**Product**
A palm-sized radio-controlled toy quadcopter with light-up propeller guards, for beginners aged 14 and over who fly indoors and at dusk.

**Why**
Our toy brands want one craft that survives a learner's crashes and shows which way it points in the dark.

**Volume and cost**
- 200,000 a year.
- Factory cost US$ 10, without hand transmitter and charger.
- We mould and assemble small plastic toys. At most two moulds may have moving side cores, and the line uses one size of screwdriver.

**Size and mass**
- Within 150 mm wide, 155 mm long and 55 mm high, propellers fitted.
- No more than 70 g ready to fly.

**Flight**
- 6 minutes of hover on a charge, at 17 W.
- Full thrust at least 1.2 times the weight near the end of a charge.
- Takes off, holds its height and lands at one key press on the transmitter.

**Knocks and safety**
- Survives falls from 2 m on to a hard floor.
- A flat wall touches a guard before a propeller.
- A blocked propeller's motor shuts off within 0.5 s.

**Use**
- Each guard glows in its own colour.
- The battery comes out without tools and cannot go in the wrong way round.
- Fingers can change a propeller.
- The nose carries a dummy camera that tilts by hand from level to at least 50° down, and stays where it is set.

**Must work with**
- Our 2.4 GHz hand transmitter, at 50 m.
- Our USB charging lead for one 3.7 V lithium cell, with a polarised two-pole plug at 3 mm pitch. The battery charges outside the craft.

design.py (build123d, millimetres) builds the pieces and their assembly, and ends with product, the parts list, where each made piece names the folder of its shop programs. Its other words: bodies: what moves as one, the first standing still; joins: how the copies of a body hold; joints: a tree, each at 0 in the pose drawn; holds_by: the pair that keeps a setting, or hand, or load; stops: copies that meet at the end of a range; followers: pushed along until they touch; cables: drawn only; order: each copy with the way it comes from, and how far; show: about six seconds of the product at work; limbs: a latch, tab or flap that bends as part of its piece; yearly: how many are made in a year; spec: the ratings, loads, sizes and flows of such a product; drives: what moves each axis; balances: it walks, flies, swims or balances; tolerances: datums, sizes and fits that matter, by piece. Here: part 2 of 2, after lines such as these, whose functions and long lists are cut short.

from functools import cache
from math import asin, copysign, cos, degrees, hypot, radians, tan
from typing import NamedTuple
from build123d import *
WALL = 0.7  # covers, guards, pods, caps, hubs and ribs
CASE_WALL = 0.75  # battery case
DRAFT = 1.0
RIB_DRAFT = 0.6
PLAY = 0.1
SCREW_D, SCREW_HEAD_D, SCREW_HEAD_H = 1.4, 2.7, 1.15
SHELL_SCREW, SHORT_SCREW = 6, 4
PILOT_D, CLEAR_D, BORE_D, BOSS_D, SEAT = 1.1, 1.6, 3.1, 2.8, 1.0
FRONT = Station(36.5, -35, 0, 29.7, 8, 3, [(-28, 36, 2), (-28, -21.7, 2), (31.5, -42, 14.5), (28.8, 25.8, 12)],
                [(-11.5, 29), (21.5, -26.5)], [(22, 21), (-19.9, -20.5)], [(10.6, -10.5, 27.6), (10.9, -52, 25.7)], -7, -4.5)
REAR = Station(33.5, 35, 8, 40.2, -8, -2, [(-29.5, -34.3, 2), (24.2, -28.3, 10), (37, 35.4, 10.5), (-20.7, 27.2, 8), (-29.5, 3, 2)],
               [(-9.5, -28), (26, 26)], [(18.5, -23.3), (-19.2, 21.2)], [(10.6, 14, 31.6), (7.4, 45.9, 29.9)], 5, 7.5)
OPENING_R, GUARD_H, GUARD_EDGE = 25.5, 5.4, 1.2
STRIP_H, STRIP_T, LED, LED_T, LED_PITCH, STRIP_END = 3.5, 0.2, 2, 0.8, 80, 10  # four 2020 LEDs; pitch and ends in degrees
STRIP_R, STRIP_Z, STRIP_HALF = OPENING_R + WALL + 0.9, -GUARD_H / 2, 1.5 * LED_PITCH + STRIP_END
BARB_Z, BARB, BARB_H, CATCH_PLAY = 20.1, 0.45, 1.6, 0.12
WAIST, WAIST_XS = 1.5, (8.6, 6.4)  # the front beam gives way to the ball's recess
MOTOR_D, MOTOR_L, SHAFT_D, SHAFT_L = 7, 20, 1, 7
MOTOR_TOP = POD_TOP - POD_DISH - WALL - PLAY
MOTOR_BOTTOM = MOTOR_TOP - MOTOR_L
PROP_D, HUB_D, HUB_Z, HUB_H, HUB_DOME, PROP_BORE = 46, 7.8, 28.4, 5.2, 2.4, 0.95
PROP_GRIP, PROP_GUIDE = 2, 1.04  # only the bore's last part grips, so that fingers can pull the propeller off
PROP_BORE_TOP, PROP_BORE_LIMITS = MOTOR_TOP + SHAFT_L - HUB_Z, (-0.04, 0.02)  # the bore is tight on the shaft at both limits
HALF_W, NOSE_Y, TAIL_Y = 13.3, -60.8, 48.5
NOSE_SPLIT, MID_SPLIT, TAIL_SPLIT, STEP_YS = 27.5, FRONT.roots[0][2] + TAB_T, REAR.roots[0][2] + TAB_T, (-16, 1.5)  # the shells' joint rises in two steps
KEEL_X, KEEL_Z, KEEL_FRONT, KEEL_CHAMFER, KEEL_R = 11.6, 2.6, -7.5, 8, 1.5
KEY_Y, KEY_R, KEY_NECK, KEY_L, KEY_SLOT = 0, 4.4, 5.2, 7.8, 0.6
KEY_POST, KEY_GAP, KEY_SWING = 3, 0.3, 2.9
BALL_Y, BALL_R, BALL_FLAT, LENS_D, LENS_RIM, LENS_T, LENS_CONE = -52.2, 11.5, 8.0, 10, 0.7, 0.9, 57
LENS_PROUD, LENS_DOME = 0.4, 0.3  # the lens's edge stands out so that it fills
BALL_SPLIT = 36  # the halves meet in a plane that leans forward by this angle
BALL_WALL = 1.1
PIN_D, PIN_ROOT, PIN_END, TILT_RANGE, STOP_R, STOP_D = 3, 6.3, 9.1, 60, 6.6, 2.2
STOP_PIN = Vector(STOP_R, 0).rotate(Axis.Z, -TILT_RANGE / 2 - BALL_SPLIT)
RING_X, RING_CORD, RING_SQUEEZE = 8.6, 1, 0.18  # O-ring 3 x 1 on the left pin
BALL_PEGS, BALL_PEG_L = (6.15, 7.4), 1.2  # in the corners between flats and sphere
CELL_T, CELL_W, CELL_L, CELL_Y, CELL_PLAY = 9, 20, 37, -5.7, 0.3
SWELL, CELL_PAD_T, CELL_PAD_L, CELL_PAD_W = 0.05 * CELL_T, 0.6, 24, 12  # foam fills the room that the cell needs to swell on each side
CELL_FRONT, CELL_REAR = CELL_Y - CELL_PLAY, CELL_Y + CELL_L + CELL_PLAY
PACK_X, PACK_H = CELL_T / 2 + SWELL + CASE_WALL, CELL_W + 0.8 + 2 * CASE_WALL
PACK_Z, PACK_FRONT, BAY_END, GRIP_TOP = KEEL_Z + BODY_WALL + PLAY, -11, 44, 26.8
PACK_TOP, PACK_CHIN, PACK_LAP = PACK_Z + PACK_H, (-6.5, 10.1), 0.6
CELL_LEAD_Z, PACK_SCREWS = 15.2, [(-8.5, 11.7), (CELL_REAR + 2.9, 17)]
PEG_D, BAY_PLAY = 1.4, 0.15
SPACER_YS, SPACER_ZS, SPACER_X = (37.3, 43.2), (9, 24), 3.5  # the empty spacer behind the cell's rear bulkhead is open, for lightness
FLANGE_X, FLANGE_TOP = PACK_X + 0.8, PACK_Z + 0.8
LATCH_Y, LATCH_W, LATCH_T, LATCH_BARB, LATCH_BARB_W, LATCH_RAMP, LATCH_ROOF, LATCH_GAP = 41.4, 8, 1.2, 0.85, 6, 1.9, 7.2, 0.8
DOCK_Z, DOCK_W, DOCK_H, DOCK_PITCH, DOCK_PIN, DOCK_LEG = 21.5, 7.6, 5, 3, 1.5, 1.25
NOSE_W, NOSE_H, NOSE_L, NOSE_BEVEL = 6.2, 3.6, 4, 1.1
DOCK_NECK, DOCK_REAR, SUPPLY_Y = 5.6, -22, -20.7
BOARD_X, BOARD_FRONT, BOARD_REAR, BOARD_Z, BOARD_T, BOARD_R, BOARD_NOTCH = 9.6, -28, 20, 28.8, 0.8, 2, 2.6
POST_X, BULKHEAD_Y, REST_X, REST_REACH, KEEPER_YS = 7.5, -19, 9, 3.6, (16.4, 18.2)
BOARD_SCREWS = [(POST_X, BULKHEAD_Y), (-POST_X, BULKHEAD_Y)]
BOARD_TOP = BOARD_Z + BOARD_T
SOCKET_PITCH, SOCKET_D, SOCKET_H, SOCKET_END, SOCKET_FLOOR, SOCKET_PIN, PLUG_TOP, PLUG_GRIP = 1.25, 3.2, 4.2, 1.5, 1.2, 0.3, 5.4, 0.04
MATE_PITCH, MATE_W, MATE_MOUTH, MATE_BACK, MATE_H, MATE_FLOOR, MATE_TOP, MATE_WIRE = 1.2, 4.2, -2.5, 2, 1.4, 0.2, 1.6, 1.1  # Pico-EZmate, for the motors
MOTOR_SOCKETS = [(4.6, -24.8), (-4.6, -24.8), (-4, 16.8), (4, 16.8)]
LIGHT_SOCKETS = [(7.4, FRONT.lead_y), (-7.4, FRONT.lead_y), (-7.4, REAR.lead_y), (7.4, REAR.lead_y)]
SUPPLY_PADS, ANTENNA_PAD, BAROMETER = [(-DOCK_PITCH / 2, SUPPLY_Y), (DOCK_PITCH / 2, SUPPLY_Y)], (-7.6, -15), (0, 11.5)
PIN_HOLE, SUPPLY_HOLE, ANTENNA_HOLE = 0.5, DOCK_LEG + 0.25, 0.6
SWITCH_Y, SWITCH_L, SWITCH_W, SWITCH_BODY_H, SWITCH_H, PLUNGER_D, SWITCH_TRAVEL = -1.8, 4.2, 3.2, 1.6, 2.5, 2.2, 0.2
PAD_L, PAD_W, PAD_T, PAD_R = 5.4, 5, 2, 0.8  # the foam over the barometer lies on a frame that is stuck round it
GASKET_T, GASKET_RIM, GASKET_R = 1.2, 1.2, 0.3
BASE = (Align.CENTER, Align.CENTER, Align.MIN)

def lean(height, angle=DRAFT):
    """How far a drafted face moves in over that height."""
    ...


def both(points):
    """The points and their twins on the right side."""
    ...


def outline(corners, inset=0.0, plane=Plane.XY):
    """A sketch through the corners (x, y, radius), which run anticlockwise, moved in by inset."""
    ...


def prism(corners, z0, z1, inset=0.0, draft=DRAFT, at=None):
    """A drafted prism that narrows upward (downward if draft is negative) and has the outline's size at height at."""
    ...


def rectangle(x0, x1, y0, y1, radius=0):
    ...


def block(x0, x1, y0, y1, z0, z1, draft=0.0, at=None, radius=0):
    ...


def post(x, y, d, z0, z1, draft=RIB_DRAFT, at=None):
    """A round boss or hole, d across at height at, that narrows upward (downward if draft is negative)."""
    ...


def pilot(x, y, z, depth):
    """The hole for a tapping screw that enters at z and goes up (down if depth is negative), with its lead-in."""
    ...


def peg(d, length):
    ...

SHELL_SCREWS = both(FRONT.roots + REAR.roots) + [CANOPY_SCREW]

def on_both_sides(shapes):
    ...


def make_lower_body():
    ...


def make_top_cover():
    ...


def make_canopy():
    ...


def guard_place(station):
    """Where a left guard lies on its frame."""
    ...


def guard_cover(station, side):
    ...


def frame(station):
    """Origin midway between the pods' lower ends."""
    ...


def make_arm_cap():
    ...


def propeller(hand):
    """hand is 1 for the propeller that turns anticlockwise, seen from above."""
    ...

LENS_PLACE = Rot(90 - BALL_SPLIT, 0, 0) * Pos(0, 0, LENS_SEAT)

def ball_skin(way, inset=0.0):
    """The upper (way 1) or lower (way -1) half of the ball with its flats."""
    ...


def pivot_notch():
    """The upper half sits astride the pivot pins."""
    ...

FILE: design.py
def make_ball_top():
    with BuildPart() as half:
        add(ball_skin(1))
        add(ball_skin(1, BALL_WALL), mode=Mode.SUBTRACT)
        # the lens's seat is a flat cone, so that it draws with the cavity
        add(LENS_PLACE * post(0, 0, LENS_D, 0, LENS_T + 0.2, -LENS_CONE, LENS_T), mode=Mode.SUBTRACT)
        add(pivot_notch(), mode=Mode.SUBTRACT)
    return half.part


def make_ball_bottom():
    with BuildPart() as pivots:
        # two pivot pins, and a stop pin on the right
        for side, at, d, root in ((1, (0, 0), PIN_D, PIN_ROOT), (-1, (0, 0), PIN_D, PIN_ROOT), (-1, STOP_PIN, STOP_D, BALL_FLAT - BALL_WALL / 2)):
            with BuildSketch(Plane.YZ.offset(side * root)):
                with Locations(at):
                    Circle(d / 2)
            extrude(amount=side * (PIN_END - root))
    # four pegs locate the upper half
    corners = GridLocations(2 * BALL_PEGS[0], 2 * BALL_PEGS[1], 2, 2).locations
    with BuildPart() as bosses:
        add([at * post(0, 0, PEG_D + 0.6, -BALL_R, 0, RIB_DRAFT, 0) for at in corners])
        # a buttress carries each pivot's root
        add(on_both_sides([block(PIN_ROOT - PLAY, BALL_FLAT, -PIN_D / 2 - PLAY, PIN_D / 2 + PLAY, -BALL_R, 0, RIB_DRAFT, 0)]))
        add(ball_skin(-1, BALL_WALL / 2), mode=Mode.INTERSECT)
    with BuildPart() as half:
        add(ball_skin(-1))
        add(ball_skin(-1, BALL_WALL), mode=Mode.SUBTRACT)
        add([bosses.part, pivots.part])
        add([at * peg(PEG_D, BALL_PEG_L) for at in corners])
    return half.part


def make_lens():
    r, face = LENS_D / 2, LENS_T + LENS_PROUD
    with BuildPart() as lens:
        with BuildSketch(Plane.XZ):
            with BuildLine():
                Polyline((0, face + LENS_DOME), (0, 0), (r - lean(LENS_T, LENS_CONE), 0), (r, LENS_T), (r, face))
                RadiusArc((r, face), (0, face + LENS_DOME), -(r**2 + LENS_DOME**2) / (2 * LENS_DOME))
            make_face()
        revolve(axis=Axis.Z)
    return lens.part


# ---------------------------------------------------------------- battery pack, in the craft's coordinates
PACK_SIDE = [(PACK_CHIN[0], PACK_Z, 1.2), (CELL_REAR + CASE_WALL, PACK_Z), (CELL_REAR + CASE_WALL, LATCH_ROOF), (BAY_END + 2, LATCH_ROOF),
             (BAY_END + 2, PACK_TOP), (PACK_FRONT, PACK_TOP, 2), (PACK_FRONT, PACK_CHIN[1], 1.2)]


def pack_skin(inset=0.0):
    """The left half; drawn lying on its joint face, with x and y for the craft's y and z."""
    with BuildPart() as grip:
        add(prism(rectangle(BAY_END + PLAY, TAIL_Y, LATCH_ROOF - PLAY, GRIP_TOP, 1.2), -inset, KEEL_X + 1, inset, RIB_DRAFT, 0))
        x0, x1 = (REAR.x - (OPENING_R**2 - (y - REAR.y) ** 2) ** 0.5 - inset * 1.1 for y in (BAY_END, TAIL_Y))
        with BuildSketch(Plane.XZ):
            Polygon((BAY_END, -2), (TAIL_Y, -2), (TAIL_Y, x1), (BAY_END, x0), align=None)
        extrude(amount=-40, mode=Mode.INTERSECT)
    with BuildPart() as solid:
        add(prism(PACK_SIDE, -inset, PACK_X - inset, inset, RIB_DRAFT, 0))
        add(grip.part)
    return solid.part


def nose_section(grow=0.0):
    """The battery socket's keyed nose, across and up from its axis."""
    x, z = NOSE_W / 2, NOSE_H / 2
    return outline([(-x, -z), (x, -z), (x, z - NOSE_BEVEL), (x - NOSE_BEVEL, z), (NOSE_BEVEL - x, z), (-x, z - NOSE_BEVEL)], -grow)


def socket_window():
    """The opening in the case's front; it has the socket's bevels, so the socket lies in it one way up only."""
    with BuildPart() as window:
        extrude(Plane((PACK_FRONT - 1, DOCK_Z, 0), x_dir=(0, 0, -1), z_dir=(1, 0, 0)) * nose_section(PLAY / 2), amount=CASE_WALL + 1.3)
    return window.part


def spacer_windows():
    """They lie outside the cell's closed chamber."""
    return [block(*SPACER_YS, *SPACER_ZS, PACK_X - 2 * CASE_WALL, PACK_X + 1, -DRAFT, radius=1.5),
            block(*SPACER_YS, LATCH_ROOF - 1, PACK_TOP + 1, -1, SPACER_X, DRAFT, SPACER_X)]


def pack_lap(inset, z0, z1):
    """The inner half of the rim above and below the cell, where the left half laps into the right one."""
    x0, x1 = CELL_Y + inset, CELL_REAR - 1 - inset
    return [block(x0, x1, y + way * inset, y + way * CASE_WALL, z0, z1) for y, way in ((PACK_Z, 1), (PACK_TOP, -1))]


def pack_wells(grow=0.0):
    return [post(y, z, BORE_D + 2 * grow, SEAT - min(grow, SEAT), PACK_X + 1, -RIB_DRAFT) for y, z in PACK_SCREWS]


def pack_half(side):
    arm_top, barb_z, pad_z = PACK_Z + LATCH_T, PACK_Z - LATCH_BARB, KEEL_Z - PLAY
    with BuildPart() as fittings:
        # bulkheads shut the cell in; the front one takes the socket's thrust, and has a notch for the leads
        add(block(CELL_FRONT - CASE_WALL, CELL_FRONT, PACK_Z, PACK_TOP, 0, PACK_X, -RIB_DRAFT))
        add(block(CELL_REAR, CELL_REAR + CASE_WALL, PACK_Z, PACK_TOP, 0, PACK_X, -RIB_DRAFT))
        add(block(CELL_FRONT - 1, CELL_FRONT + 1, CELL_LEAD_Z - 0.9, CELL_LEAD_Z + 1.1, -1, DOCK_PITCH / 2 + 0.8), mode=Mode.SUBTRACT)
        # two screws close the case
        for y, z in PACK_SCREWS:
            add(post(y, z, BORE_D + 2 * CASE_WALL if side > 0 else BOSS_D, 0, PACK_X, -RIB_DRAFT))
        if side < 0:
            (_, low), (y, high) = PACK_SCREWS
            add(block(PACK_FRONT, CELL_FRONT - CASE_WALL / 2, low - 1, low + 1, 0, PACK_X, -RIB_DRAFT))
            add(block(CELL_REAR + CASE_WALL / 2, y, high - 1, high + 1, 0, PACK_X, -RIB_DRAFT))
        add(prism(PACK_SIDE, 0, PACK_X - CASE_WALL / 2, CASE_WALL / 2, RIB_DRAFT, 0), mode=Mode.INTERSECT)
    with BuildPart() as flange:
        # a flange with a lead-in runs under each rail's lips
        low, nose, end = PACK_Z + PLAY, PACK_CHIN[0] + 0.6, CELL_REAR + CASE_WALL - PLAY
        add(prism([(nose, low), (end, low), (end, FLANGE_TOP), (nose + 1.2, FLANGE_TOP), (nose, FLANGE_TOP - 0.3)], PACK_X - CASE_WALL / 2, FLANGE_X, 0, 0))
        extrude(outline([(nose, 0), (end, 0), (end, FLANGE_X), (nose + 1.2, FLANGE_X), (nose, PACK_X + PLAY)], 0, Plane.XZ), amount=-10, mode=Mode.INTERSECT)
    with BuildPart() as latch:
        # each half has a latch: its barb has a ramp to go in and a square face to stay in, and a thumb under the two pads lifts both out
        root = CELL_REAR + CASE_WALL / 2
        add(prism([(root, PACK_Z), (BAY_END + 0.8, PACK_Z), (BAY_END + 2, pad_z), (TAIL_Y, pad_z, 0.3), (TAIL_Y, pad_z + LATCH_T, 0.3), (BAY_END + 1, arm_top),
                   (root + 1, arm_top), (root, arm_top + 0.8)], LATCH_GAP / 2, LATCH_W / 2, 0, RIB_DRAFT))
        barb = [(LATCH_Y - LATCH_RAMP, PACK_Z), (LATCH_Y - 0.4, barb_z), (LATCH_Y, barb_z), (LATCH_Y, PACK_Z + 0.3), (LATCH_Y - LATCH_RAMP, PACK_Z + 0.3)]
        add(prism(barb, LATCH_GAP / 2, LATCH_BARB_W / 2, 0, 0))
    with BuildPart() as half:
        add(pack_skin())
        add(pack_skin(CASE_WALL), mode=Mode.SUBTRACT)
        add([fittings.part, flange.part, latch.part])
        add([socket_window(), *spacer_windows()], mode=Mode.SUBTRACT)
        if side > 0:
            add(pack_lap(CASE_WALL / 2 + 0.02, -PACK_LAP, 0))
            add(pack_wells(), mode=Mode.SUBTRACT)
            add([post(y, z, CLEAR_D, -1, 2 * SEAT, 0) for y, z in PACK_SCREWS], mode=Mode.SUBTRACT)
        else:
            add(pack_lap(CASE_WALL / 2 - 0.02, 0, PACK_LAP + PLAY), mode=Mode.SUBTRACT)
            add([pilot(y, z, 0, SHORT_SCREW - SEAT + 0.7) for y, z in PACK_SCREWS], mode=Mode.SUBTRACT)
            mirror(about=Plane.XY, mode=Mode.REPLACE)
    return half.part


def make_cell_pad():
    with BuildPart() as pad:
        with BuildSketch():
            RectangleRounded(CELL_PAD_L, CELL_PAD_W, PAD_R)
        extrude(amount=CELL_PAD_T)
    return pad.part


def make_battery_case_left():
    return pack_half(1)


def make_battery_case_right():
    return pack_half(-1)


def make_front_left_guard():
    return guard_cover(FRONT, 1)


def make_front_right_guard():
    return guard_cover(FRONT, -1)


def make_rear_left_guard():
    return guard_cover(REAR, 1)


def make_rear_right_guard():
    return guard_cover(REAR, -1)


def make_front_frame():
    return frame(FRONT)


def make_rear_frame():
    return frame(REAR)


def make_propeller_cw():
    return propeller(-1)


def make_propeller_ccw():
    return propeller(1)


# ---------------------------------------------------------------- flight board and the barometer's foam
def socket_pins(poles):
    """Where the pins of a 1.25 mm socket stand, from the middle of its body."""
    return [((k - (poles - 1) / 2) * SOCKET_PITCH, -0.45) for k in range(poles)]


MOTOR_PLACES = [Location((x, y, 0), (0, 0, 0 if y < 0 else 180)) for x, y in MOTOR_SOCKETS]
LIGHT_PLACES = [Location((x, y, 0), (0, 0, -90 if x > 0 else 90)) for x, y in LIGHT_SOCKETS]


def board_outline():
    with BuildSketch() as sketch:
        add(outline(rectangle(-BOARD_X, BOARD_X, BOARD_FRONT, BOARD_REAR, BOARD_R)))
        with Locations(*[p[:2] for p in both([FRONT.roots[0], REAR.roots[0]])]):
            Circle(BOARD_NOTCH, mode=Mode.SUBTRACT)
    return sketch.sketch


def make_flight_board():
    pins = [(at * Pos(pin)).position for at in LIGHT_PLACES for pin in socket_pins(3)]
    with BuildPart() as board:
        with BuildSketch():
            add(board_outline())
            with Locations(*BOARD_SCREWS):
                Circle(CLEAR_D / 2, mode=Mode.SUBTRACT)
            with Locations(*pins):
                Circle(PIN_HOLE / 2, mode=Mode.SUBTRACT)
            with Locations(*SUPPLY_PADS):
                Circle(SUPPLY_HOLE / 2, mode=Mode.SUBTRACT)
            with Locations(ANTENNA_PAD):
                Circle(ANTENNA_HOLE / 2, mode=Mode.SUBTRACT)
        extrude(amount=BOARD_T)
    return board.part


def make_barometer_gasket():
    with BuildPart() as gasket:
        with BuildSketch():
            RectangleRounded(PAD_L, PAD_W, PAD_R)
            RectangleRounded(PAD_L - 2 * GASKET_RIM, PAD_W - 2 * GASKET_RIM, GASKET_R, mode=Mode.SUBTRACT)
        extrude(amount=GASKET_T)
    return gasket.part


def make_barometer_pad():
    with BuildPart() as pad:
        with BuildSketch():
            RectangleRounded(PAD_L, PAD_W, PAD_R)
        extrude(amount=PAD_T)
    return pad.part


# ---------------------------------------------------------------- bought parts
def make_screw(length):
    r, head = SCREW_D / 2, SCREW_HEAD_D / 2
    with BuildPart() as screw:
        with BuildSketch(Plane.XZ):
            Polygon((0, -length), (0.15, -length), (r, 0.8 * SCREW_D - length), (r, 0), (head, 0), (head, 0.65), (0.7 * head, SCREW_HEAD_H), (0, SCREW_HEAD_H), align=None)
        revolve(axis=Axis.Z)
        with BuildSketch(Plane.XY.offset(SCREW_HEAD_H)):
            Rectangle(1.4, 0.3)
            Rectangle(0.3, 1.4)
        extrude(amount=-0.6, mode=Mode.SUBTRACT)
    return screw.part


def make_friction_ring():
    with BuildPart() as ring:
        Torus((PIN_D + RING_CORD) / 2, RING_CORD / 2)
    return ring.part


def make_motor():
    """Steel shell, end caps, plain bearings and the fixed magnet; origin in the top face."""
    with BuildPart() as motor:
        Cylinder(MOTOR_D / 2, MOTOR_L, align=(Align.CENTER, Align.CENTER, Align.MAX))
        chamfer(motor.edges().filter_by(GeomType.CIRCLE), 0.15)
        with BuildSketch(Plane.XZ):
            bore = SHAFT_D / 2 + 0.02
            Polygon((0, 0), (0, -6), (bore, -6), (bore, -4.5), (2.5, -4.5), (2.5, 1.6 - MOTOR_L),
                    (3.15, 1.6 - MOTOR_L), (3.15, -1.4), (bore, -1.4), (bore, 0), align=None)
        revolve(axis=Axis.Z, mode=Mode.SUBTRACT)
    return motor.part


def make_motor_rotor():
    """Shaft, commutator and hollow coil."""
    r = SHAFT_D / 2
    with BuildPart() as rotor:
        with BuildSketch(Plane.XZ):
            Polygon((0, -5.97), (r, -5.97), (r, -4.2), (2.65, -4.2), (2.65, 2 - MOTOR_L), (3, 2 - MOTOR_L),
                    (3, -3.2), (0.9, -3.2), (0.9, -1.5), (r, -1.5), (r, SHAFT_L), (0, SHAFT_L), align=None)
        revolve(axis=Axis.Z)
    return rotor.part


def make_led_strip():
    """Bent round the guard's inner wall, the LEDs facing the corners."""
    with BuildPart() as strip:
        with BuildSketch(Plane.XZ.rotated((0, 0, -STRIP_HALF))):
            with Locations((STRIP_R + STRIP_T / 2, 0)):
                Rectangle(STRIP_T, STRIP_H)
        revolve(axis=Axis.Z, revolution_arc=2 * STRIP_HALF)
        with PolarLocations(STRIP_R + STRIP_T / 2, 4, -1.5 * LED_PITCH, 4 * LED_PITCH):
            Box(LED_T + STRIP_T / 2, LED, LED, align=(Align.MIN, Align.CENTER, Align.CENTER))
    return strip.part


def socket_mouth(poles, grip=0.0):
    with BuildSketch(Plane.XY.offset(SOCKET_FLOOR)) as mouth:
        Rectangle((poles - 1) * SOCKET_PITCH + 2 * SOCKET_END - 1 + grip, SOCKET_D - 1 + grip)
        with Locations((0, SOCKET_D / 2 - 0.5)):
            Rectangle(1, 1)  # the key
    return mouth.sketch


def make_socket(poles):
    """A 1.25 mm PicoBlade header."""
    with BuildPart() as socket:
        Box((poles - 1) * SOCKET_PITCH + 2 * SOCKET_END, SOCKET_D, SOCKET_H, align=BASE)
        extrude(socket_mouth(poles), amount=SOCKET_H, mode=Mode.SUBTRACT)
        with BuildSketch():
            with Locations(*socket_pins(poles)):
                Circle(SOCKET_PIN / 2)
        extrude(amount=-2.3)
    return socket.part


def make_plug(poles):
    with BuildPart() as plug:
        extrude(socket_mouth(poles, PLUG_GRIP), amount=PLUG_TOP - SOCKET_FLOOR)
        with Locations((0, 0, PLUG_TOP - 0.6)):
            Box((poles - 1) * SOCKET_PITCH + 2 * SOCKET_END, SOCKET_D - 1, 0.6, align=BASE)
    return plug.part


def mate_section(grip=0.0):
    """A motor plug seen from above; its two ears key it."""
    with BuildSketch(Plane.XY.offset(MATE_FLOOR)) as section:
        add(outline(rectangle(0.7 - MATE_W / 2, MATE_W / 2 - 0.7, MATE_MOUTH + 0.4, MATE_BACK - 0.5), -grip / 2))
        with Locations((0, MATE_MOUTH + 1.2)):
            Rectangle(MATE_W - 0.7, 0.8)
    return section.sketch


def make_motor_socket():
    """A Pico-EZmate header: the plug is pressed in from above, and its leads leave level."""
    with BuildPart() as socket:
        add(block(-MATE_W / 2, MATE_W / 2, MATE_MOUTH, MATE_BACK, 0, MATE_H))
        extrude(mate_section(), amount=MATE_H, mode=Mode.SUBTRACT)
        add(block(-MATE_PITCH, MATE_PITCH, MATE_MOUTH - 1, 0, MATE_WIRE - 0.4, MATE_H), mode=Mode.SUBTRACT)
    return socket.part


def make_motor_plug():
    with BuildPart() as plug:
        extrude(mate_section(PLUG_GRIP), amount=MATE_TOP - MATE_FLOOR)
    return plug.part


def make_power_switch():
    with BuildPart() as switch:
        Box(SWITCH_L, SWITCH_W, SWITCH_BODY_H, align=BASE)
        with Locations((0, 0, SWITCH_BODY_H)):
            Hole(PLUNGER_D / 2 + 0.05, 0.8 + SWITCH_TRAVEL)
    return switch.part


def make_switch_plunger():
    with BuildPart() as plunger:
        with BuildSketch(Plane.XY.offset(SWITCH_H)):
            Circle(PLUNGER_D / 2)
        extrude(amount=SWITCH_BODY_H - 0.8 - SWITCH_H)
    return plunger.part


def make_cell():
    with BuildPart() as cell:
        Box(CELL_T, CELL_L, CELL_W, align=(Align.CENTER, Align.MIN, Align.CENTER))
        fillet(cell.edges().filter_by(Axis.Y), 2)
    return cell.part


def make_battery_socket():
    """Origin on its axis in the pack's front face; its keyed nose stands out toward -y."""
    with BuildPart() as socket:
        extrude(Plane.XZ.offset(-CASE_WALL - PLAY) * nose_section(), amount=NOSE_L + CASE_WALL + PLAY)
        chamfer(socket.edges().group_by(Axis.Y)[0], 0.3)
        add(block(-DOCK_W / 2, DOCK_W / 2, CASE_WALL + PLAY / 2, CELL_FRONT - CASE_WALL - PLAY - PACK_FRONT, -DOCK_H / 2 + 0.2, DOCK_H / 2 - 0.2))
        with BuildSketch(Plane.XZ):
            with GridLocations(DOCK_PITCH, 0, 2, 1):
                Circle(DOCK_PIN / 2)
        extrude(amount=NOSE_L, mode=Mode.SUBTRACT)
    return socket.part


def make_battery_plug():
    """A shrouded right-angle plug that hangs under the board on its two legs; origin on its axis, in the plane of the pack's front face."""
    rear, groove, legs, board = DOCK_REAR - PACK_FRONT, BULKHEAD_Y - PACK_FRONT, SUPPLY_Y - PACK_FRONT, BOARD_Z - DOCK_Z
    with BuildPart() as plug:
        add(block(-DOCK_W / 2, DOCK_W / 2, rear, -2 * PLAY, -DOCK_H / 2, DOCK_H / 2))
        extrude(Plane.XZ * nose_section(PLAY / 2), amount=NOSE_L + 2 * PLAY, mode=Mode.SUBTRACT)
        chamfer(plug.faces().sort_by(Axis.Y)[-1].inner_wires()[0].edges(), 0.4)
        with BuildSketch(Plane.XZ.offset(NOSE_L + 2 * PLAY)):
            with GridLocations(DOCK_PITCH, 0, 2, 1):
                Circle(DOCK_PIN / 2)
        extrude(amount=1 - NOSE_L)
        # its neck sits in the bulkhead
        add(on_both_sides([block(DOCK_NECK / 2, DOCK_W, groove - WALL / 2 - 2 * PLAY, groove + WALL / 2 + 2 * PLAY, -DOCK_H, DOCK_H)]), mode=Mode.SUBTRACT)
        add(block(-DOCK_NECK / 2, DOCK_NECK / 2, rear, 2 * legs - rear, 0, board))
        add([post(x, legs, DOCK_LEG, board, board + BOARD_T + 1, 0) for x, _ in SUPPLY_PADS])
    return plug.part


# ---------------------------------------------------------------- places
# name, station, side, hand of the rotor, angle of the blades as it stands, colour of the light
CORNERS = [("Front left", FRONT, 1, -1, 62, "#ffd27a"), ("Front right", FRONT, -1, 1, 123, "#a9df92"),
           ("Rear right", REAR, -1, -1, 37, "#aee3ea"), ("Rear left", REAR, 1, 1, 128, "#dfaee0")]
PODS = [Pos(side * s.x, s.y, s.foot) for _, s, side, *_ in CORNERS]
ARMS = [at * Rot(0, 0, 90 - 90 * corner[2]) for at, corner in zip(PODS, CORNERS)]
GUARDS = [Location((side * s.x, s.y, s.guard_top), (s.pitch, side * s.tilt, 0)) for _, s, side, *_ in CORNERS]
STRIPS = [at * Location((0, 0, STRIP_Z), (0, 0, 90 + side * (s.strip_turn - 90))) for at, (_, s, side, *_) in zip(GUARDS, CORNERS)]
GUARD_SCREWS = [at * Location((side * x, y, -GUARD_H), (180, 0, 0)) for at, (_, s, side, *_) in zip(GUARDS, CORNERS) for x, y in s.screws]
MOTORS = [at * Pos(0, 0, MOTOR_TOP) for at in PODS]
HUBS = [at * Location((0, 0, HUB_Z), (0, 0, corner[4])) for at, corner in zip(PODS, CORNERS)]
BALL = Location((0, BALL_Y, NOSE_SPLIT), (BALL_SPLIT, 0, 0))
ON_BOARD = Pos(0, 0, BOARD_TOP)


# ---------------------------------------------------------------- leads
def lead(d, colour, corners):
    """A wire along straight runs, with a bend of three diameters' radius or more at each corner."""
    points, radius = [Vector(p) for p in corners], 3.1 * d
    ways = [(b - a).normalized() for a, b in zip(points, points[1:])]
    through = [(points[0], ways[0])]
    for here, into, out in zip(points[1:], ways, ways[1:]):
        turn = radians(into.get_angle(out)) / 2
        middle = here + (out - into).normalized() * radius * (1 / cos(turn) - 1)
        through += [(here - into * radius * tan(turn), into), (middle, (into + out).normalized()), (here + out * radius * tan(turn), out)]
    through.append((points[-1], ways[-1]))
    spaced = [b for a, b in zip([None] + through, through) if a is None or (b[0] - a[0]).length > 0.1]
    return {"d": d, "finish": colour + " plastic", "through": [["body", [round(v, 2) for v in p], [round(v, 3) for v in way]] for p, way in spaced]}


def motor_leads(k):
    """28 AWG, from the motor's lower end up the duct, along the arm into the beam, and level over the board's end into the plug."""
    _, s, side, hand, *_ = CORNERS[k]
    inward = 1 if s.y < 0 else -1
    socket_x, socket_y = MOTOR_SOCKETS[k]
    low, duct, run = s.foot + MOTOR_BOTTOM - 2.3, s.x - MOTOR_D / 2 - 1.1, s.foot + BARB_Z + 1.6
    mouth, level, arch = socket_y + inward * (MATE_MOUTH + 0.4), BOARD_TOP + MATE_WIRE, TAIL_SPLIT + 2
    leads = []
    for way, colour in zip((-side * inward, side * inward), ("red", "blue") if hand < 0 else ("white", "black")):
        start, y, x = s.y + inward * way * 1.2, s.y + inward * way * 0.45, abs(socket_x) + way * MATE_PITCH / 2
        rise = y + inward * WAIST / 2
        over = [(x, rise, level)] if s is FRONT else [(x, rise, arch), (x, mouth + 8, arch), (x, mouth + 3, level)]
        path = [(s.x, start, s.foot + MOTOR_BOTTOM), (s.x, start, low), (duct, y, low), (duct, y, run), (x, rise, run), *over, (x, mouth, level)]
        leads.append(lead(0.7, colour, [(side * u, v, w) for u, v, w in path]))
    return leads


def light_leads(k):
    """From the strip's end through the guard's wide root into the plug."""
    _, s, side, *_ = CORNERS[k]
    inward = 1 if s.y < 0 else -1
    socket_x, top = abs(LIGHT_SOCKETS[k][0]), BOARD_TOP + PLUG_TOP
    place, arch = Pos(s.x, s.y, s.foot) * guard_place(s), top + 1.7
    leads = []
    for n, colour in enumerate(("red", "green", "black")[::side * inward]):
        angle = s.strip_turn + inward * (1.5 * LED_PITCH + 2.9 + 1.2 * n)
        pad = (place * Pos(Vector(STRIP_R + STRIP_T, 0, STRIP_Z + 0.5).rotate(Axis.Z, angle))).position
        y = s.lead_y + inward * (1 - n) * SOCKET_PITCH
        z = pad.Z if s is FRONT else arch
        climb = [(HALF_W - 2.4, y, z), (HALF_W - 2.4, y, arch)] if s is FRONT else []
        path = [tuple(pad), (pad.X - 0.4 * abs(y - pad.Y), y, z), *climb, (socket_x, y, arch), (socket_x, y, top)]
        leads.append(lead(0.5, colour, [(side * u, v, w) for u, v, w in path]))
    return leads


def supply_leads():
    """From the cell through the notch in the pack's front bulkhead to its socket."""
    y = PACK_FRONT + 1.5
    return [lead(1.2, colour, [(x, CELL_Y, CELL_LEAD_Z), (x, y, CELL_LEAD_Z), (x, y, DOCK_Z - DOCK_H / 2 + 0.2)]) for (x, _), colour in zip(SUPPLY_PADS, ("red", "black"))]

def antenna():
    """A quarter wave for 2.4 GHz, laid along under the back."""
    x, y = ANTENNA_PAD
    return lead(0.5, "grey", [(x, y, BOARD_TOP), (x, y, BOARD_TOP + 11), (x + 2.5, y + 20, BOARD_TOP + 11)])


if __name__ == "__main__":
    arm_cap, clockwise, anticlockwise = make_arm_cap(), make_propeller_cw(), make_propeller_ccw()
    motor, rotor, strip = make_motor(), make_motor_rotor(), make_led_strip()
    shell_screw, short_screw = make_screw(SHELL_SCREW), make_screw(SHORT_SCREW)
    motor_socket, motor_plug, light_socket, light_plug = make_motor_socket(), make_motor_plug(), make_socket(3), make_plug(3)
    cell_pad = make_cell_pad()
    assembly = Compound(children=[
        Location() * make_lower_body(),  # Lower body-1
        Location() * make_top_cover(),  # Top cover-1
        Location() * make_canopy(),  # Canopy-1
        Pos(0, FRONT.y, FRONT.foot) * make_front_frame(),  # Front frame-1
        Pos(0, REAR.y, REAR.foot) * make_rear_frame(),  # Rear frame-1
        GUARDS[0] * make_front_left_guard(),  # Front left guard-1
        GUARDS[1] * make_front_right_guard(),  # Front right guard-1
        GUARDS[2] * make_rear_right_guard(),  # Rear right guard-1
        GUARDS[3] * make_rear_left_guard(),  # Rear left guard-1
        *[at * strip for at in STRIPS],  # LED strip
        *[at * short_screw for at in GUARD_SCREWS],  # Guard screw
        *[at * motor for at in MOTORS[0::2]],  # Motor
        *[at * rotor for at in MOTORS[0::2]],  # Motor rotor
        *[at * motor for at in MOTORS[1::2]],  # Motor CCW
        *[at * rotor for at in MOTORS[1::2]],  # Motor CCW rotor
        *[at * arm_cap for at in ARMS],  # Arm cap
        *[at * clockwise for at in HUBS[0::2]],  # Propeller CW
        *[at * anticlockwise for at in HUBS[1::2]],  # Propeller CCW
        BALL * make_ball_top(),  # Ball top-1
        BALL * make_ball_bottom(),  # Ball bottom-1
        BALL * LENS_PLACE * make_lens(),  # Lens-1
        BALL * Location((RING_X, 0, 0), (0, 90, 0)) * make_friction_ring(),  # Friction ring-1
        Pos(0, 0, BOARD_Z) * make_flight_board(),  # Flight board-1
        *[ON_BOARD * Pos(at) * short_screw for at in BOARD_SCREWS],  # Board screw
        ON_BOARD * Pos(0, SWITCH_Y) * make_power_switch(),  # Power switch-1
        ON_BOARD * Pos(0, SWITCH_Y) * make_switch_plunger(),  # Switch plunger-1
        ON_BOARD * Pos(BAROMETER) * make_barometer_gasket(),  # Barometer gasket-1
        ON_BOARD * Pos(*BAROMETER, GASKET_T) * make_barometer_pad(),  # Barometer pad-1
        *[ON_BOARD * at * motor_socket for at in MOTOR_PLACES],  # Motor socket
        *[ON_BOARD * at * motor_plug for at in MOTOR_PLACES],  # Motor plug
        *[ON_BOARD * at * light_socket for at in LIGHT_PLACES],  # Light socket
        *[ON_BOARD * at * light_plug for at in LIGHT_PLACES],  # Light plug
        *[Location((x, y, z - SEAT), (180, 0, 0)) * shell_screw for x, y, z in SHELL_SCREWS],  # Shell screw
        Pos(0, PACK_FRONT, DOCK_Z) * make_battery_plug(),  # Battery plug-1
        Pos(0, PACK_FRONT, DOCK_Z) * make_battery_socket(),  # Battery socket-1
        Pos(0, CELL_Y, PACK_Z + PACK_H / 2) * make_cell(),  # Cell-1
        *[Plane.YZ.location * Pos(CELL_Y + CELL_L / 2, PACK_Z + PACK_H / 2, x) * cell_pad for x in (PACK_X - CASE_WALL - CELL_PAD_T, CASE_WALL - PACK_X)],  # Cell pad
        Plane.YZ.location * make_battery_case_left(),  # Battery case left-1
        Plane.YZ.location * make_battery_case_right(),  # Battery case right-1
        *[Plane.YZ.location * Pos(y, z, SEAT) * short_screw for y, z in PACK_SCREWS],  # Case screw
    ])

UP, DOWN = [0, 0, 1], [0, 0, -1]
FOUR = range(1, 5)
PROPELLERS = ["Propeller CW-1", "Propeller CCW-1", "Propeller CW-2", "Propeller CCW-2"]
ROTORS = [f"{corner[0].lower()} rotor" for corner in CORNERS]
FRAMES = [f"{corner[0].split()[0]} frame-1" for corner in CORNERS]
MOTOR_PARTS = [(f"{name}-{n}", f"{name} rotor-{n}") for n in (1, 2) for name in ("Motor", "Motor CCW")]
MOTOR_CW, MOTOR_CCW = (f"coreless motor 720, {hand}, 3.7 V 8 W, 65000 rpm, 1 mm shaft, 28 AWG leads" for hand in ("clockwise", "anticlockwise"))
SWITCH = "tactile switch PTS810, 4.2 x 3.2 x 2.5, 16 V 50 mA"


def made(name, material, finish):
    return {name: {"folder": name.lower().replace(" ", "_"), "material": material, "finish": finish}}


def end_steps(end, corners):
    """Each guard gets its light; then one end of the craft is built aside on its frame, and laid into the lower body."""
    guards, steps = [], [{"put": [f"{end} frame-1"]}]
    for k in corners:
        name, n = CORNERS[k][0], k + 1
        above, below = ([round(way * v, 4) for v in Plane(GUARDS[k]).z_dir] for way in (1, -1))
        guards.append({"group": name.lower(), "steps": [{"put": [f"{name} guard-1"]}, {"put": [f"LED strip-{n}"], "from": below, "travel": 10}]})
        steps += [{"put": ["@" + name.lower()], "from": above, "travel": 20},
                  {"put": [f"Guard screw-{2 * k + i}" for i in (1, 2)], "from": below, "travel": 10},
                  {"put": list(MOTOR_PARTS[k]), "from": UP, "travel": 30},
                  {"put": [f"Arm cap-{n}"], "from": UP, "travel": 25}]
    return [*guards, {"group": end.lower(), "steps": steps}, {"put": ["@" + end.lower()], "from": UP, "travel": 40}]


product = {
    "name": "Toy quadcopter with lit propeller guards",
    # the craft alone: its hand transmitter and its USB charger are left out
    "yearly": 200000,
    "pieces": {
        **made("Lower body", "PP", "white plastic"),
        **made("Top cover", "PP", "white plastic"),
        **made("Canopy", "PP", "white plastic"),
        **made("Front frame", "PP", "#d4d6d8 plastic"),
        **made("Rear frame", "PP", "#d4d6d8 plastic"),
        # all four guards are milky white; each is given the colour with which it glows
        **{k: v for corner in CORNERS for k, v in made(f"{corner[0]} guard", "PP", f"{corner[5]} plastic").items()},
        **made("Arm cap", "PP", "#d4d6d8 plastic"),
        **made("Propeller CW", "PP", "black plastic"),
        **made("Propeller CCW", "PP", "black plastic"),
        **made("Ball top", "ABS", "#d0101a plastic"),
        **made("Ball bottom", "ABS", "#d0101a plastic"),
        **made("Lens", "ABS", "#d4d6d8 plastic"),
        **made("Battery case left", "PP", "white plastic"),
        **made("Battery case right", "PP", "white plastic"),
        **made("Flight board", "FR4", "green"),
        **made("Barometer gasket", "foam", "black foam"),
        **made("Barometer pad", "foam", "black foam"),
        **made("Cell pad", "foam", "black foam"),
        # the hands are seen from above, with plus on the red or the white lead
        "Motor": {"bought": MOTOR_CW, "material": "steel", "finish": "nickel", "grams": 2.7},
        "Motor rotor": {"bought": MOTOR_CW, "material": "copper", "finish": "copper", "grams": 0.6},
        "Motor CCW": {"bought": MOTOR_CCW, "material": "steel", "finish": "nickel", "grams": 2.7},
        "Motor CCW rotor": {"bought": MOTOR_CCW, "material": "copper", "finish": "copper", "grams": 0.6},
        "LED strip": {"bought": "flexible LED strip, 4 addressable RGB LEDs 2020, 3.7 V 0.25 W", "material": "polyimide", "finish": "white plastic", "grams": 0.2},
        "Cell": {"bought": "LiPo pouch cell 902035, 3.7 V 450 mAh 30C, with 15 A protection circuit and thermistor",
                 "material": "lithium polymer", "finish": "aluminium", "grams": 11},
        "Battery socket": {"bought": "battery connector socket, polarised, 2 poles, 3 mm, 15 A", "material": "PA6", "finish": "black plastic", "grams": 0.3},
        "Battery plug": {"bought": "battery connector plug, polarised, right-angle, 2 poles, 3 mm, 15 A", "material": "PA6", "finish": "black plastic", "grams": 0.5},
        "Power switch": {"bought": SWITCH, "material": "PA6", "finish": "dark grey plastic", "grams": 0.04},
        "Switch plunger": {"bought": SWITCH, "material": "PA6", "finish": "black plastic", "grams": 0.01},
        "Motor socket": {"bought": "Pico-EZmate header 78171-0002, 2 poles, 1.2 mm, 3 A", "material": "PA6", "finish": "#eee6d0 plastic", "grams": 0.05},
        "Motor plug": {"bought": "Pico-EZmate plug 78172-0002, 2 poles, 1.2 mm, 3 A", "material": "PA6", "finish": "white plastic", "grams": 0.04},
        "Light socket": {"bought": "PicoBlade header 53047-0310, 3 poles, 1.25 mm", "material": "PA6", "finish": "#eee6d0 plastic", "grams": 0.07},
        "Light plug": {"bought": "PicoBlade plug 51021-0300, 3 poles, 1.25 mm", "material": "PA6", "finish": "white plastic", "grams": 0.05},
        "Friction ring": {"bought": f"ORING {PIN_D}x{RING_CORD}"},
        "Guard screw": {"bought": f"TAPPING {SCREW_D}x{SHORT_SCREW}"},
        "Board screw": {"bought": f"TAPPING {SCREW_D}x{SHORT_SCREW}"},
        "Case screw": {"bought": f"TAPPING {SCREW_D}x{SHORT_SCREW}"},
        "Shell screw": {"bought": f"TAPPING {SCREW_D}x{SHELL_SCREW}"},
    },
    # the press fit alone holds a propeller and turns it, so its core pin is ground to size and the bore is gauged
    "tolerances": {name: {"features": [{"at": [PROP_BORE / 2, 0, PROP_BORE_TOP - PROP_GRIP / 2], "size": list(PROP_BORE_LIMITS)}]}
                   for name in ("Propeller CW", "Propeller CCW")},
    "bodies": {
        "body": ["Lower body-1"],
        **{name: [rotor, propeller] for name, (_, rotor), propeller in zip(ROTORS, MOTOR_PARTS, PROPELLERS)},
        "nose ball": ["Ball top-1", "Ball bottom-1", "Lens-1", "Friction ring-1"],
        "plunger": ["Switch plunger-1"],
    },
    "joins": [
        *[[propeller, rotor, "press"] for (_, rotor), propeller in zip(MOTOR_PARTS, PROPELLERS)],
        *[[motor, name, "press"] for (motor, _), name in zip(MOTOR_PARTS, FRAMES)],
        *[[f"LED strip-{n}", f"{corner[0]} guard-1", "press"] for n, corner in zip(FOUR, CORNERS)],
        *[[f"Arm cap-{n}", name, "snap"] for n, name in zip(FOUR, FRAMES)],
        *[[f"{kind} socket-{n}", "Flight board-1", "solder"] for kind in ("Motor", "Light") for n in FOUR],
        # the plugs hold by their friction locks
        *[[f"{kind} plug-{n}", f"{kind} socket-{n}", "press"] for kind in ("Motor", "Light") for n in FOUR],
        ["Power switch-1", "Flight board-1", "solder"],
        ["Barometer gasket-1", "Flight board-1", "glue"],
        ["Barometer pad-1", "Barometer gasket-1", "glue"],
        ["Ball top-1", "Ball bottom-1", "glue"],
        ["Lens-1", "Ball top-1", "glue"],
        ["Battery plug-1", "Flight board-1", "solder"],
        *[[f"Cell pad-{n}", "Cell-1", "glue"] for n in (1, 2)],
        *[[f"Battery case {side}-1", "Lower body-1", "snap"] for side in ("left", "right")],
    ],
    "joints": [
        *[{"name": name, "type": "hinge", "on": "body", "moves": name, "at": list(at.position), "axis": UP} for name, at in zip(ROTORS, MOTORS)],
        {"name": "nose tilt", "type": "hinge", "on": "body", "moves": "nose ball", "at": list(BALL.position), "axis": [1, 0, 0], "range": [0, TILT_RANGE],
         "holds_by": ["Friction ring-1", "Lower body-1"]},
        {"name": "switch travel", "type": "slide", "on": "body", "moves": "plunger", "at": [0, SWITCH_Y, BOARD_TOP + SWITCH_H], "axis": DOWN, "range": [0, SWITCH_TRAVEL]},
    ],
    # only the round key and its neck bend; the box also takes in the cover's corners beside the slot
    "limbs": [{"name": "power key", "of": "Top cover-1", "box": [[-KEY_R - PLAY, KEY_Y - KEY_R - PLAY, BOARD_TOP], [KEY_R + PLAY, KEY_Y + KEY_L, 50]],
               "at": [0, KEY_Y + KEY_L, 47.2], "axis": [1, 0, 0], "range": [0, KEY_SWING]}],
    "followers": [{"joint": "switch travel", "between": ["Switch plunger-1", "power key"], "toward": -1}],
    "stops": [{"joint": "nose tilt", "at": 0, "between": ["Ball bottom-1", "Lower body-1"]},
              {"joint": "nose tilt", "at": TILT_RANGE, "between": ["Ball bottom-1", "Canopy-1"]}],
    # direct drive, 17,500 rpm a volt, 0.57 ohm, 0.55 mN m an ampere: 0.79 mN m at 26,700 rpm in hover, 1.55 mN m at the driver's limit of 3 A
    # a propeller gives 20 g at 30,000 rpm and 1 mN m; with 0.06 ohm in the pack and 0.07 ohm in each motor's switch, shunt, plug and leads,
    # all four lift 105 g at 4.2 V, 88 g at 3.7 V and 82 g at 3.5 V: 1.65, 1.4 and 1.3 times the weight
    "drives": [{"joint": name, "by": list(parts), "rated": 0.0009, "peak": 0.00155, "speed": 189000, "brake": False} for name, parts in zip(ROTORS, MOTOR_PARTS)],
    "balances": True,
    # VBAT   3.7 V, 4.75 A in hover, 10.5 A at full thrust, 12.4 A with all motors at their limit: cell (13.5 A), its protection, which cuts at 15 A,
    #        red and black leads, pack socket, and plug J9 on the board (15 A)
    # +3V0   3.0 V, 40 mA: regulator U5, started by the power key SW1 (0.1 mA) and held on by the controller U1;
    #        it feeds U1, radio U2, gyro U3 and barometer U4
    # VLED   3.7 V, 0.3 A: VBAT through Q5, which is on while +3V0 is
    # Motors 1 to 4 (front left, front right, rear right, rear left), 1.5 A each in hover, 2.5 A at full thrust, 3 A at most:
    #        MOSFETs Q1 to Q4 with diodes D1 to D4, sockets J1 to J4 (3 A), two leads through each arm.
    #        U1 reads each motor's current on its shunt (R14 to R17) in every pulse, and shortens the pulses to keep it under 3 A
    # Lights 1 to 4: supply, data and ground from sockets J5 to J8, three leads through each guard's wide root
    # Stop: the transmitter's stop key, a lost signal, the power key, or a blocked rotor (0.2 s at the limit) makes U1 shut Q1 to Q4;
    #        their gate resistors keep them shut without power. No brakes, no encoders.
    "cables": [*[wire for k in range(4) for wire in motor_leads(k) + light_leads(k)], *supply_leads(), antenna()],
    "order": [
        {"put": ["Lower body-1"]},
        *end_steps("Front", (0, 1)),
        *end_steps("Rear", (2, 3)),
        {"group": "board", "steps": [
            {"put": ["Flight board-1"]},
            {"put": ["Power switch-1", "Switch plunger-1", *[f"{kind} socket-{n}" for kind in ("Motor", "Light") for n in FOUR]], "from": UP, "travel": 10},
            {"put": ["Battery plug-1"], "from": DOWN, "travel": 10},
            {"put": ["Barometer gasket-1"], "from": UP, "travel": 10},
            {"put": ["Barometer pad-1"], "from": UP, "travel": 10}]},
        {"put": ["@board"], "from": UP, "travel": 30},
        {"put": ["Board screw-1", "Board screw-2"], "from": UP, "travel": 20},
        {"put": [f"{kind} plug-{n}" for kind in ("Motor", "Light") for n in FOUR], "from": UP, "travel": 20},
        {"group": "ball", "steps": [
            {"put": ["Ball bottom-1"]},
            {"put": ["Ball top-1"], "from": list(Plane(BALL).z_dir), "travel": 10},
            {"put": ["Lens-1"], "from": [0, -1, 0], "travel": 10},
            {"put": ["Friction ring-1"], "from": [1, 0, 0], "travel": 5}]},
        {"put": ["@ball"], "from": UP, "travel": 35},
        {"put": ["Top cover-1"], "from": UP, "travel": 30},
        {"put": ["Canopy-1"], "from": UP, "travel": 30},
        {"put": [f"Shell screw-{n + 1}" for n in range(len(SHELL_SCREWS))], "from": DOWN, "travel": 40},
        {"put": PROPELLERS, "from": UP, "travel": 15},
        {"group": "cell", "steps": [
            {"put": ["Cell-1"]},
            {"put": ["Cell pad-1"], "from": [1, 0, 0], "travel": 5},
            {"put": ["Cell pad-2"], "from": [-1, 0, 0], "travel": 5}]},
        {"group": "pack", "steps": [
            {"put": ["Battery case right-1"]},
            {"put": ["@cell"], "from": [1, 0, 0], "travel": 15},
            {"put": ["Battery socket-1"], "from": [1, 0, 0], "travel": 15},
            {"put": ["Battery case left-1"], "from": [1, 0, 0], "travel": 15},
            {"put": ["Case screw-1", "Case screw-2"], "from": [1, 0, 0], "travel": 15}]},
        {"put": ["@pack"], "from": [0, 1, 0], "travel": 80},
    ],
    "show": [
        {"move": {"power key": KEY_SWING}, "seconds": 0.3},
        {"move": {"power key": 0}, "seconds": 0.2},
        {"light": True, "seconds": 0.5},
        {"move": {"nose tilt": 45}, "seconds": 0.8},
        {"move": {name: corner[3] * 2160 for name, corner in zip(ROTORS, CORNERS)}, "seconds": 4, "steady": True},
        {"move": {"nose tilt": 0}, "seconds": 0.8},
    ],
    "spec": {"grams": 63.4, "size": [136, 140, 48], "volts": 3.7, "watts": 17, "run_hours": 0.1},
}
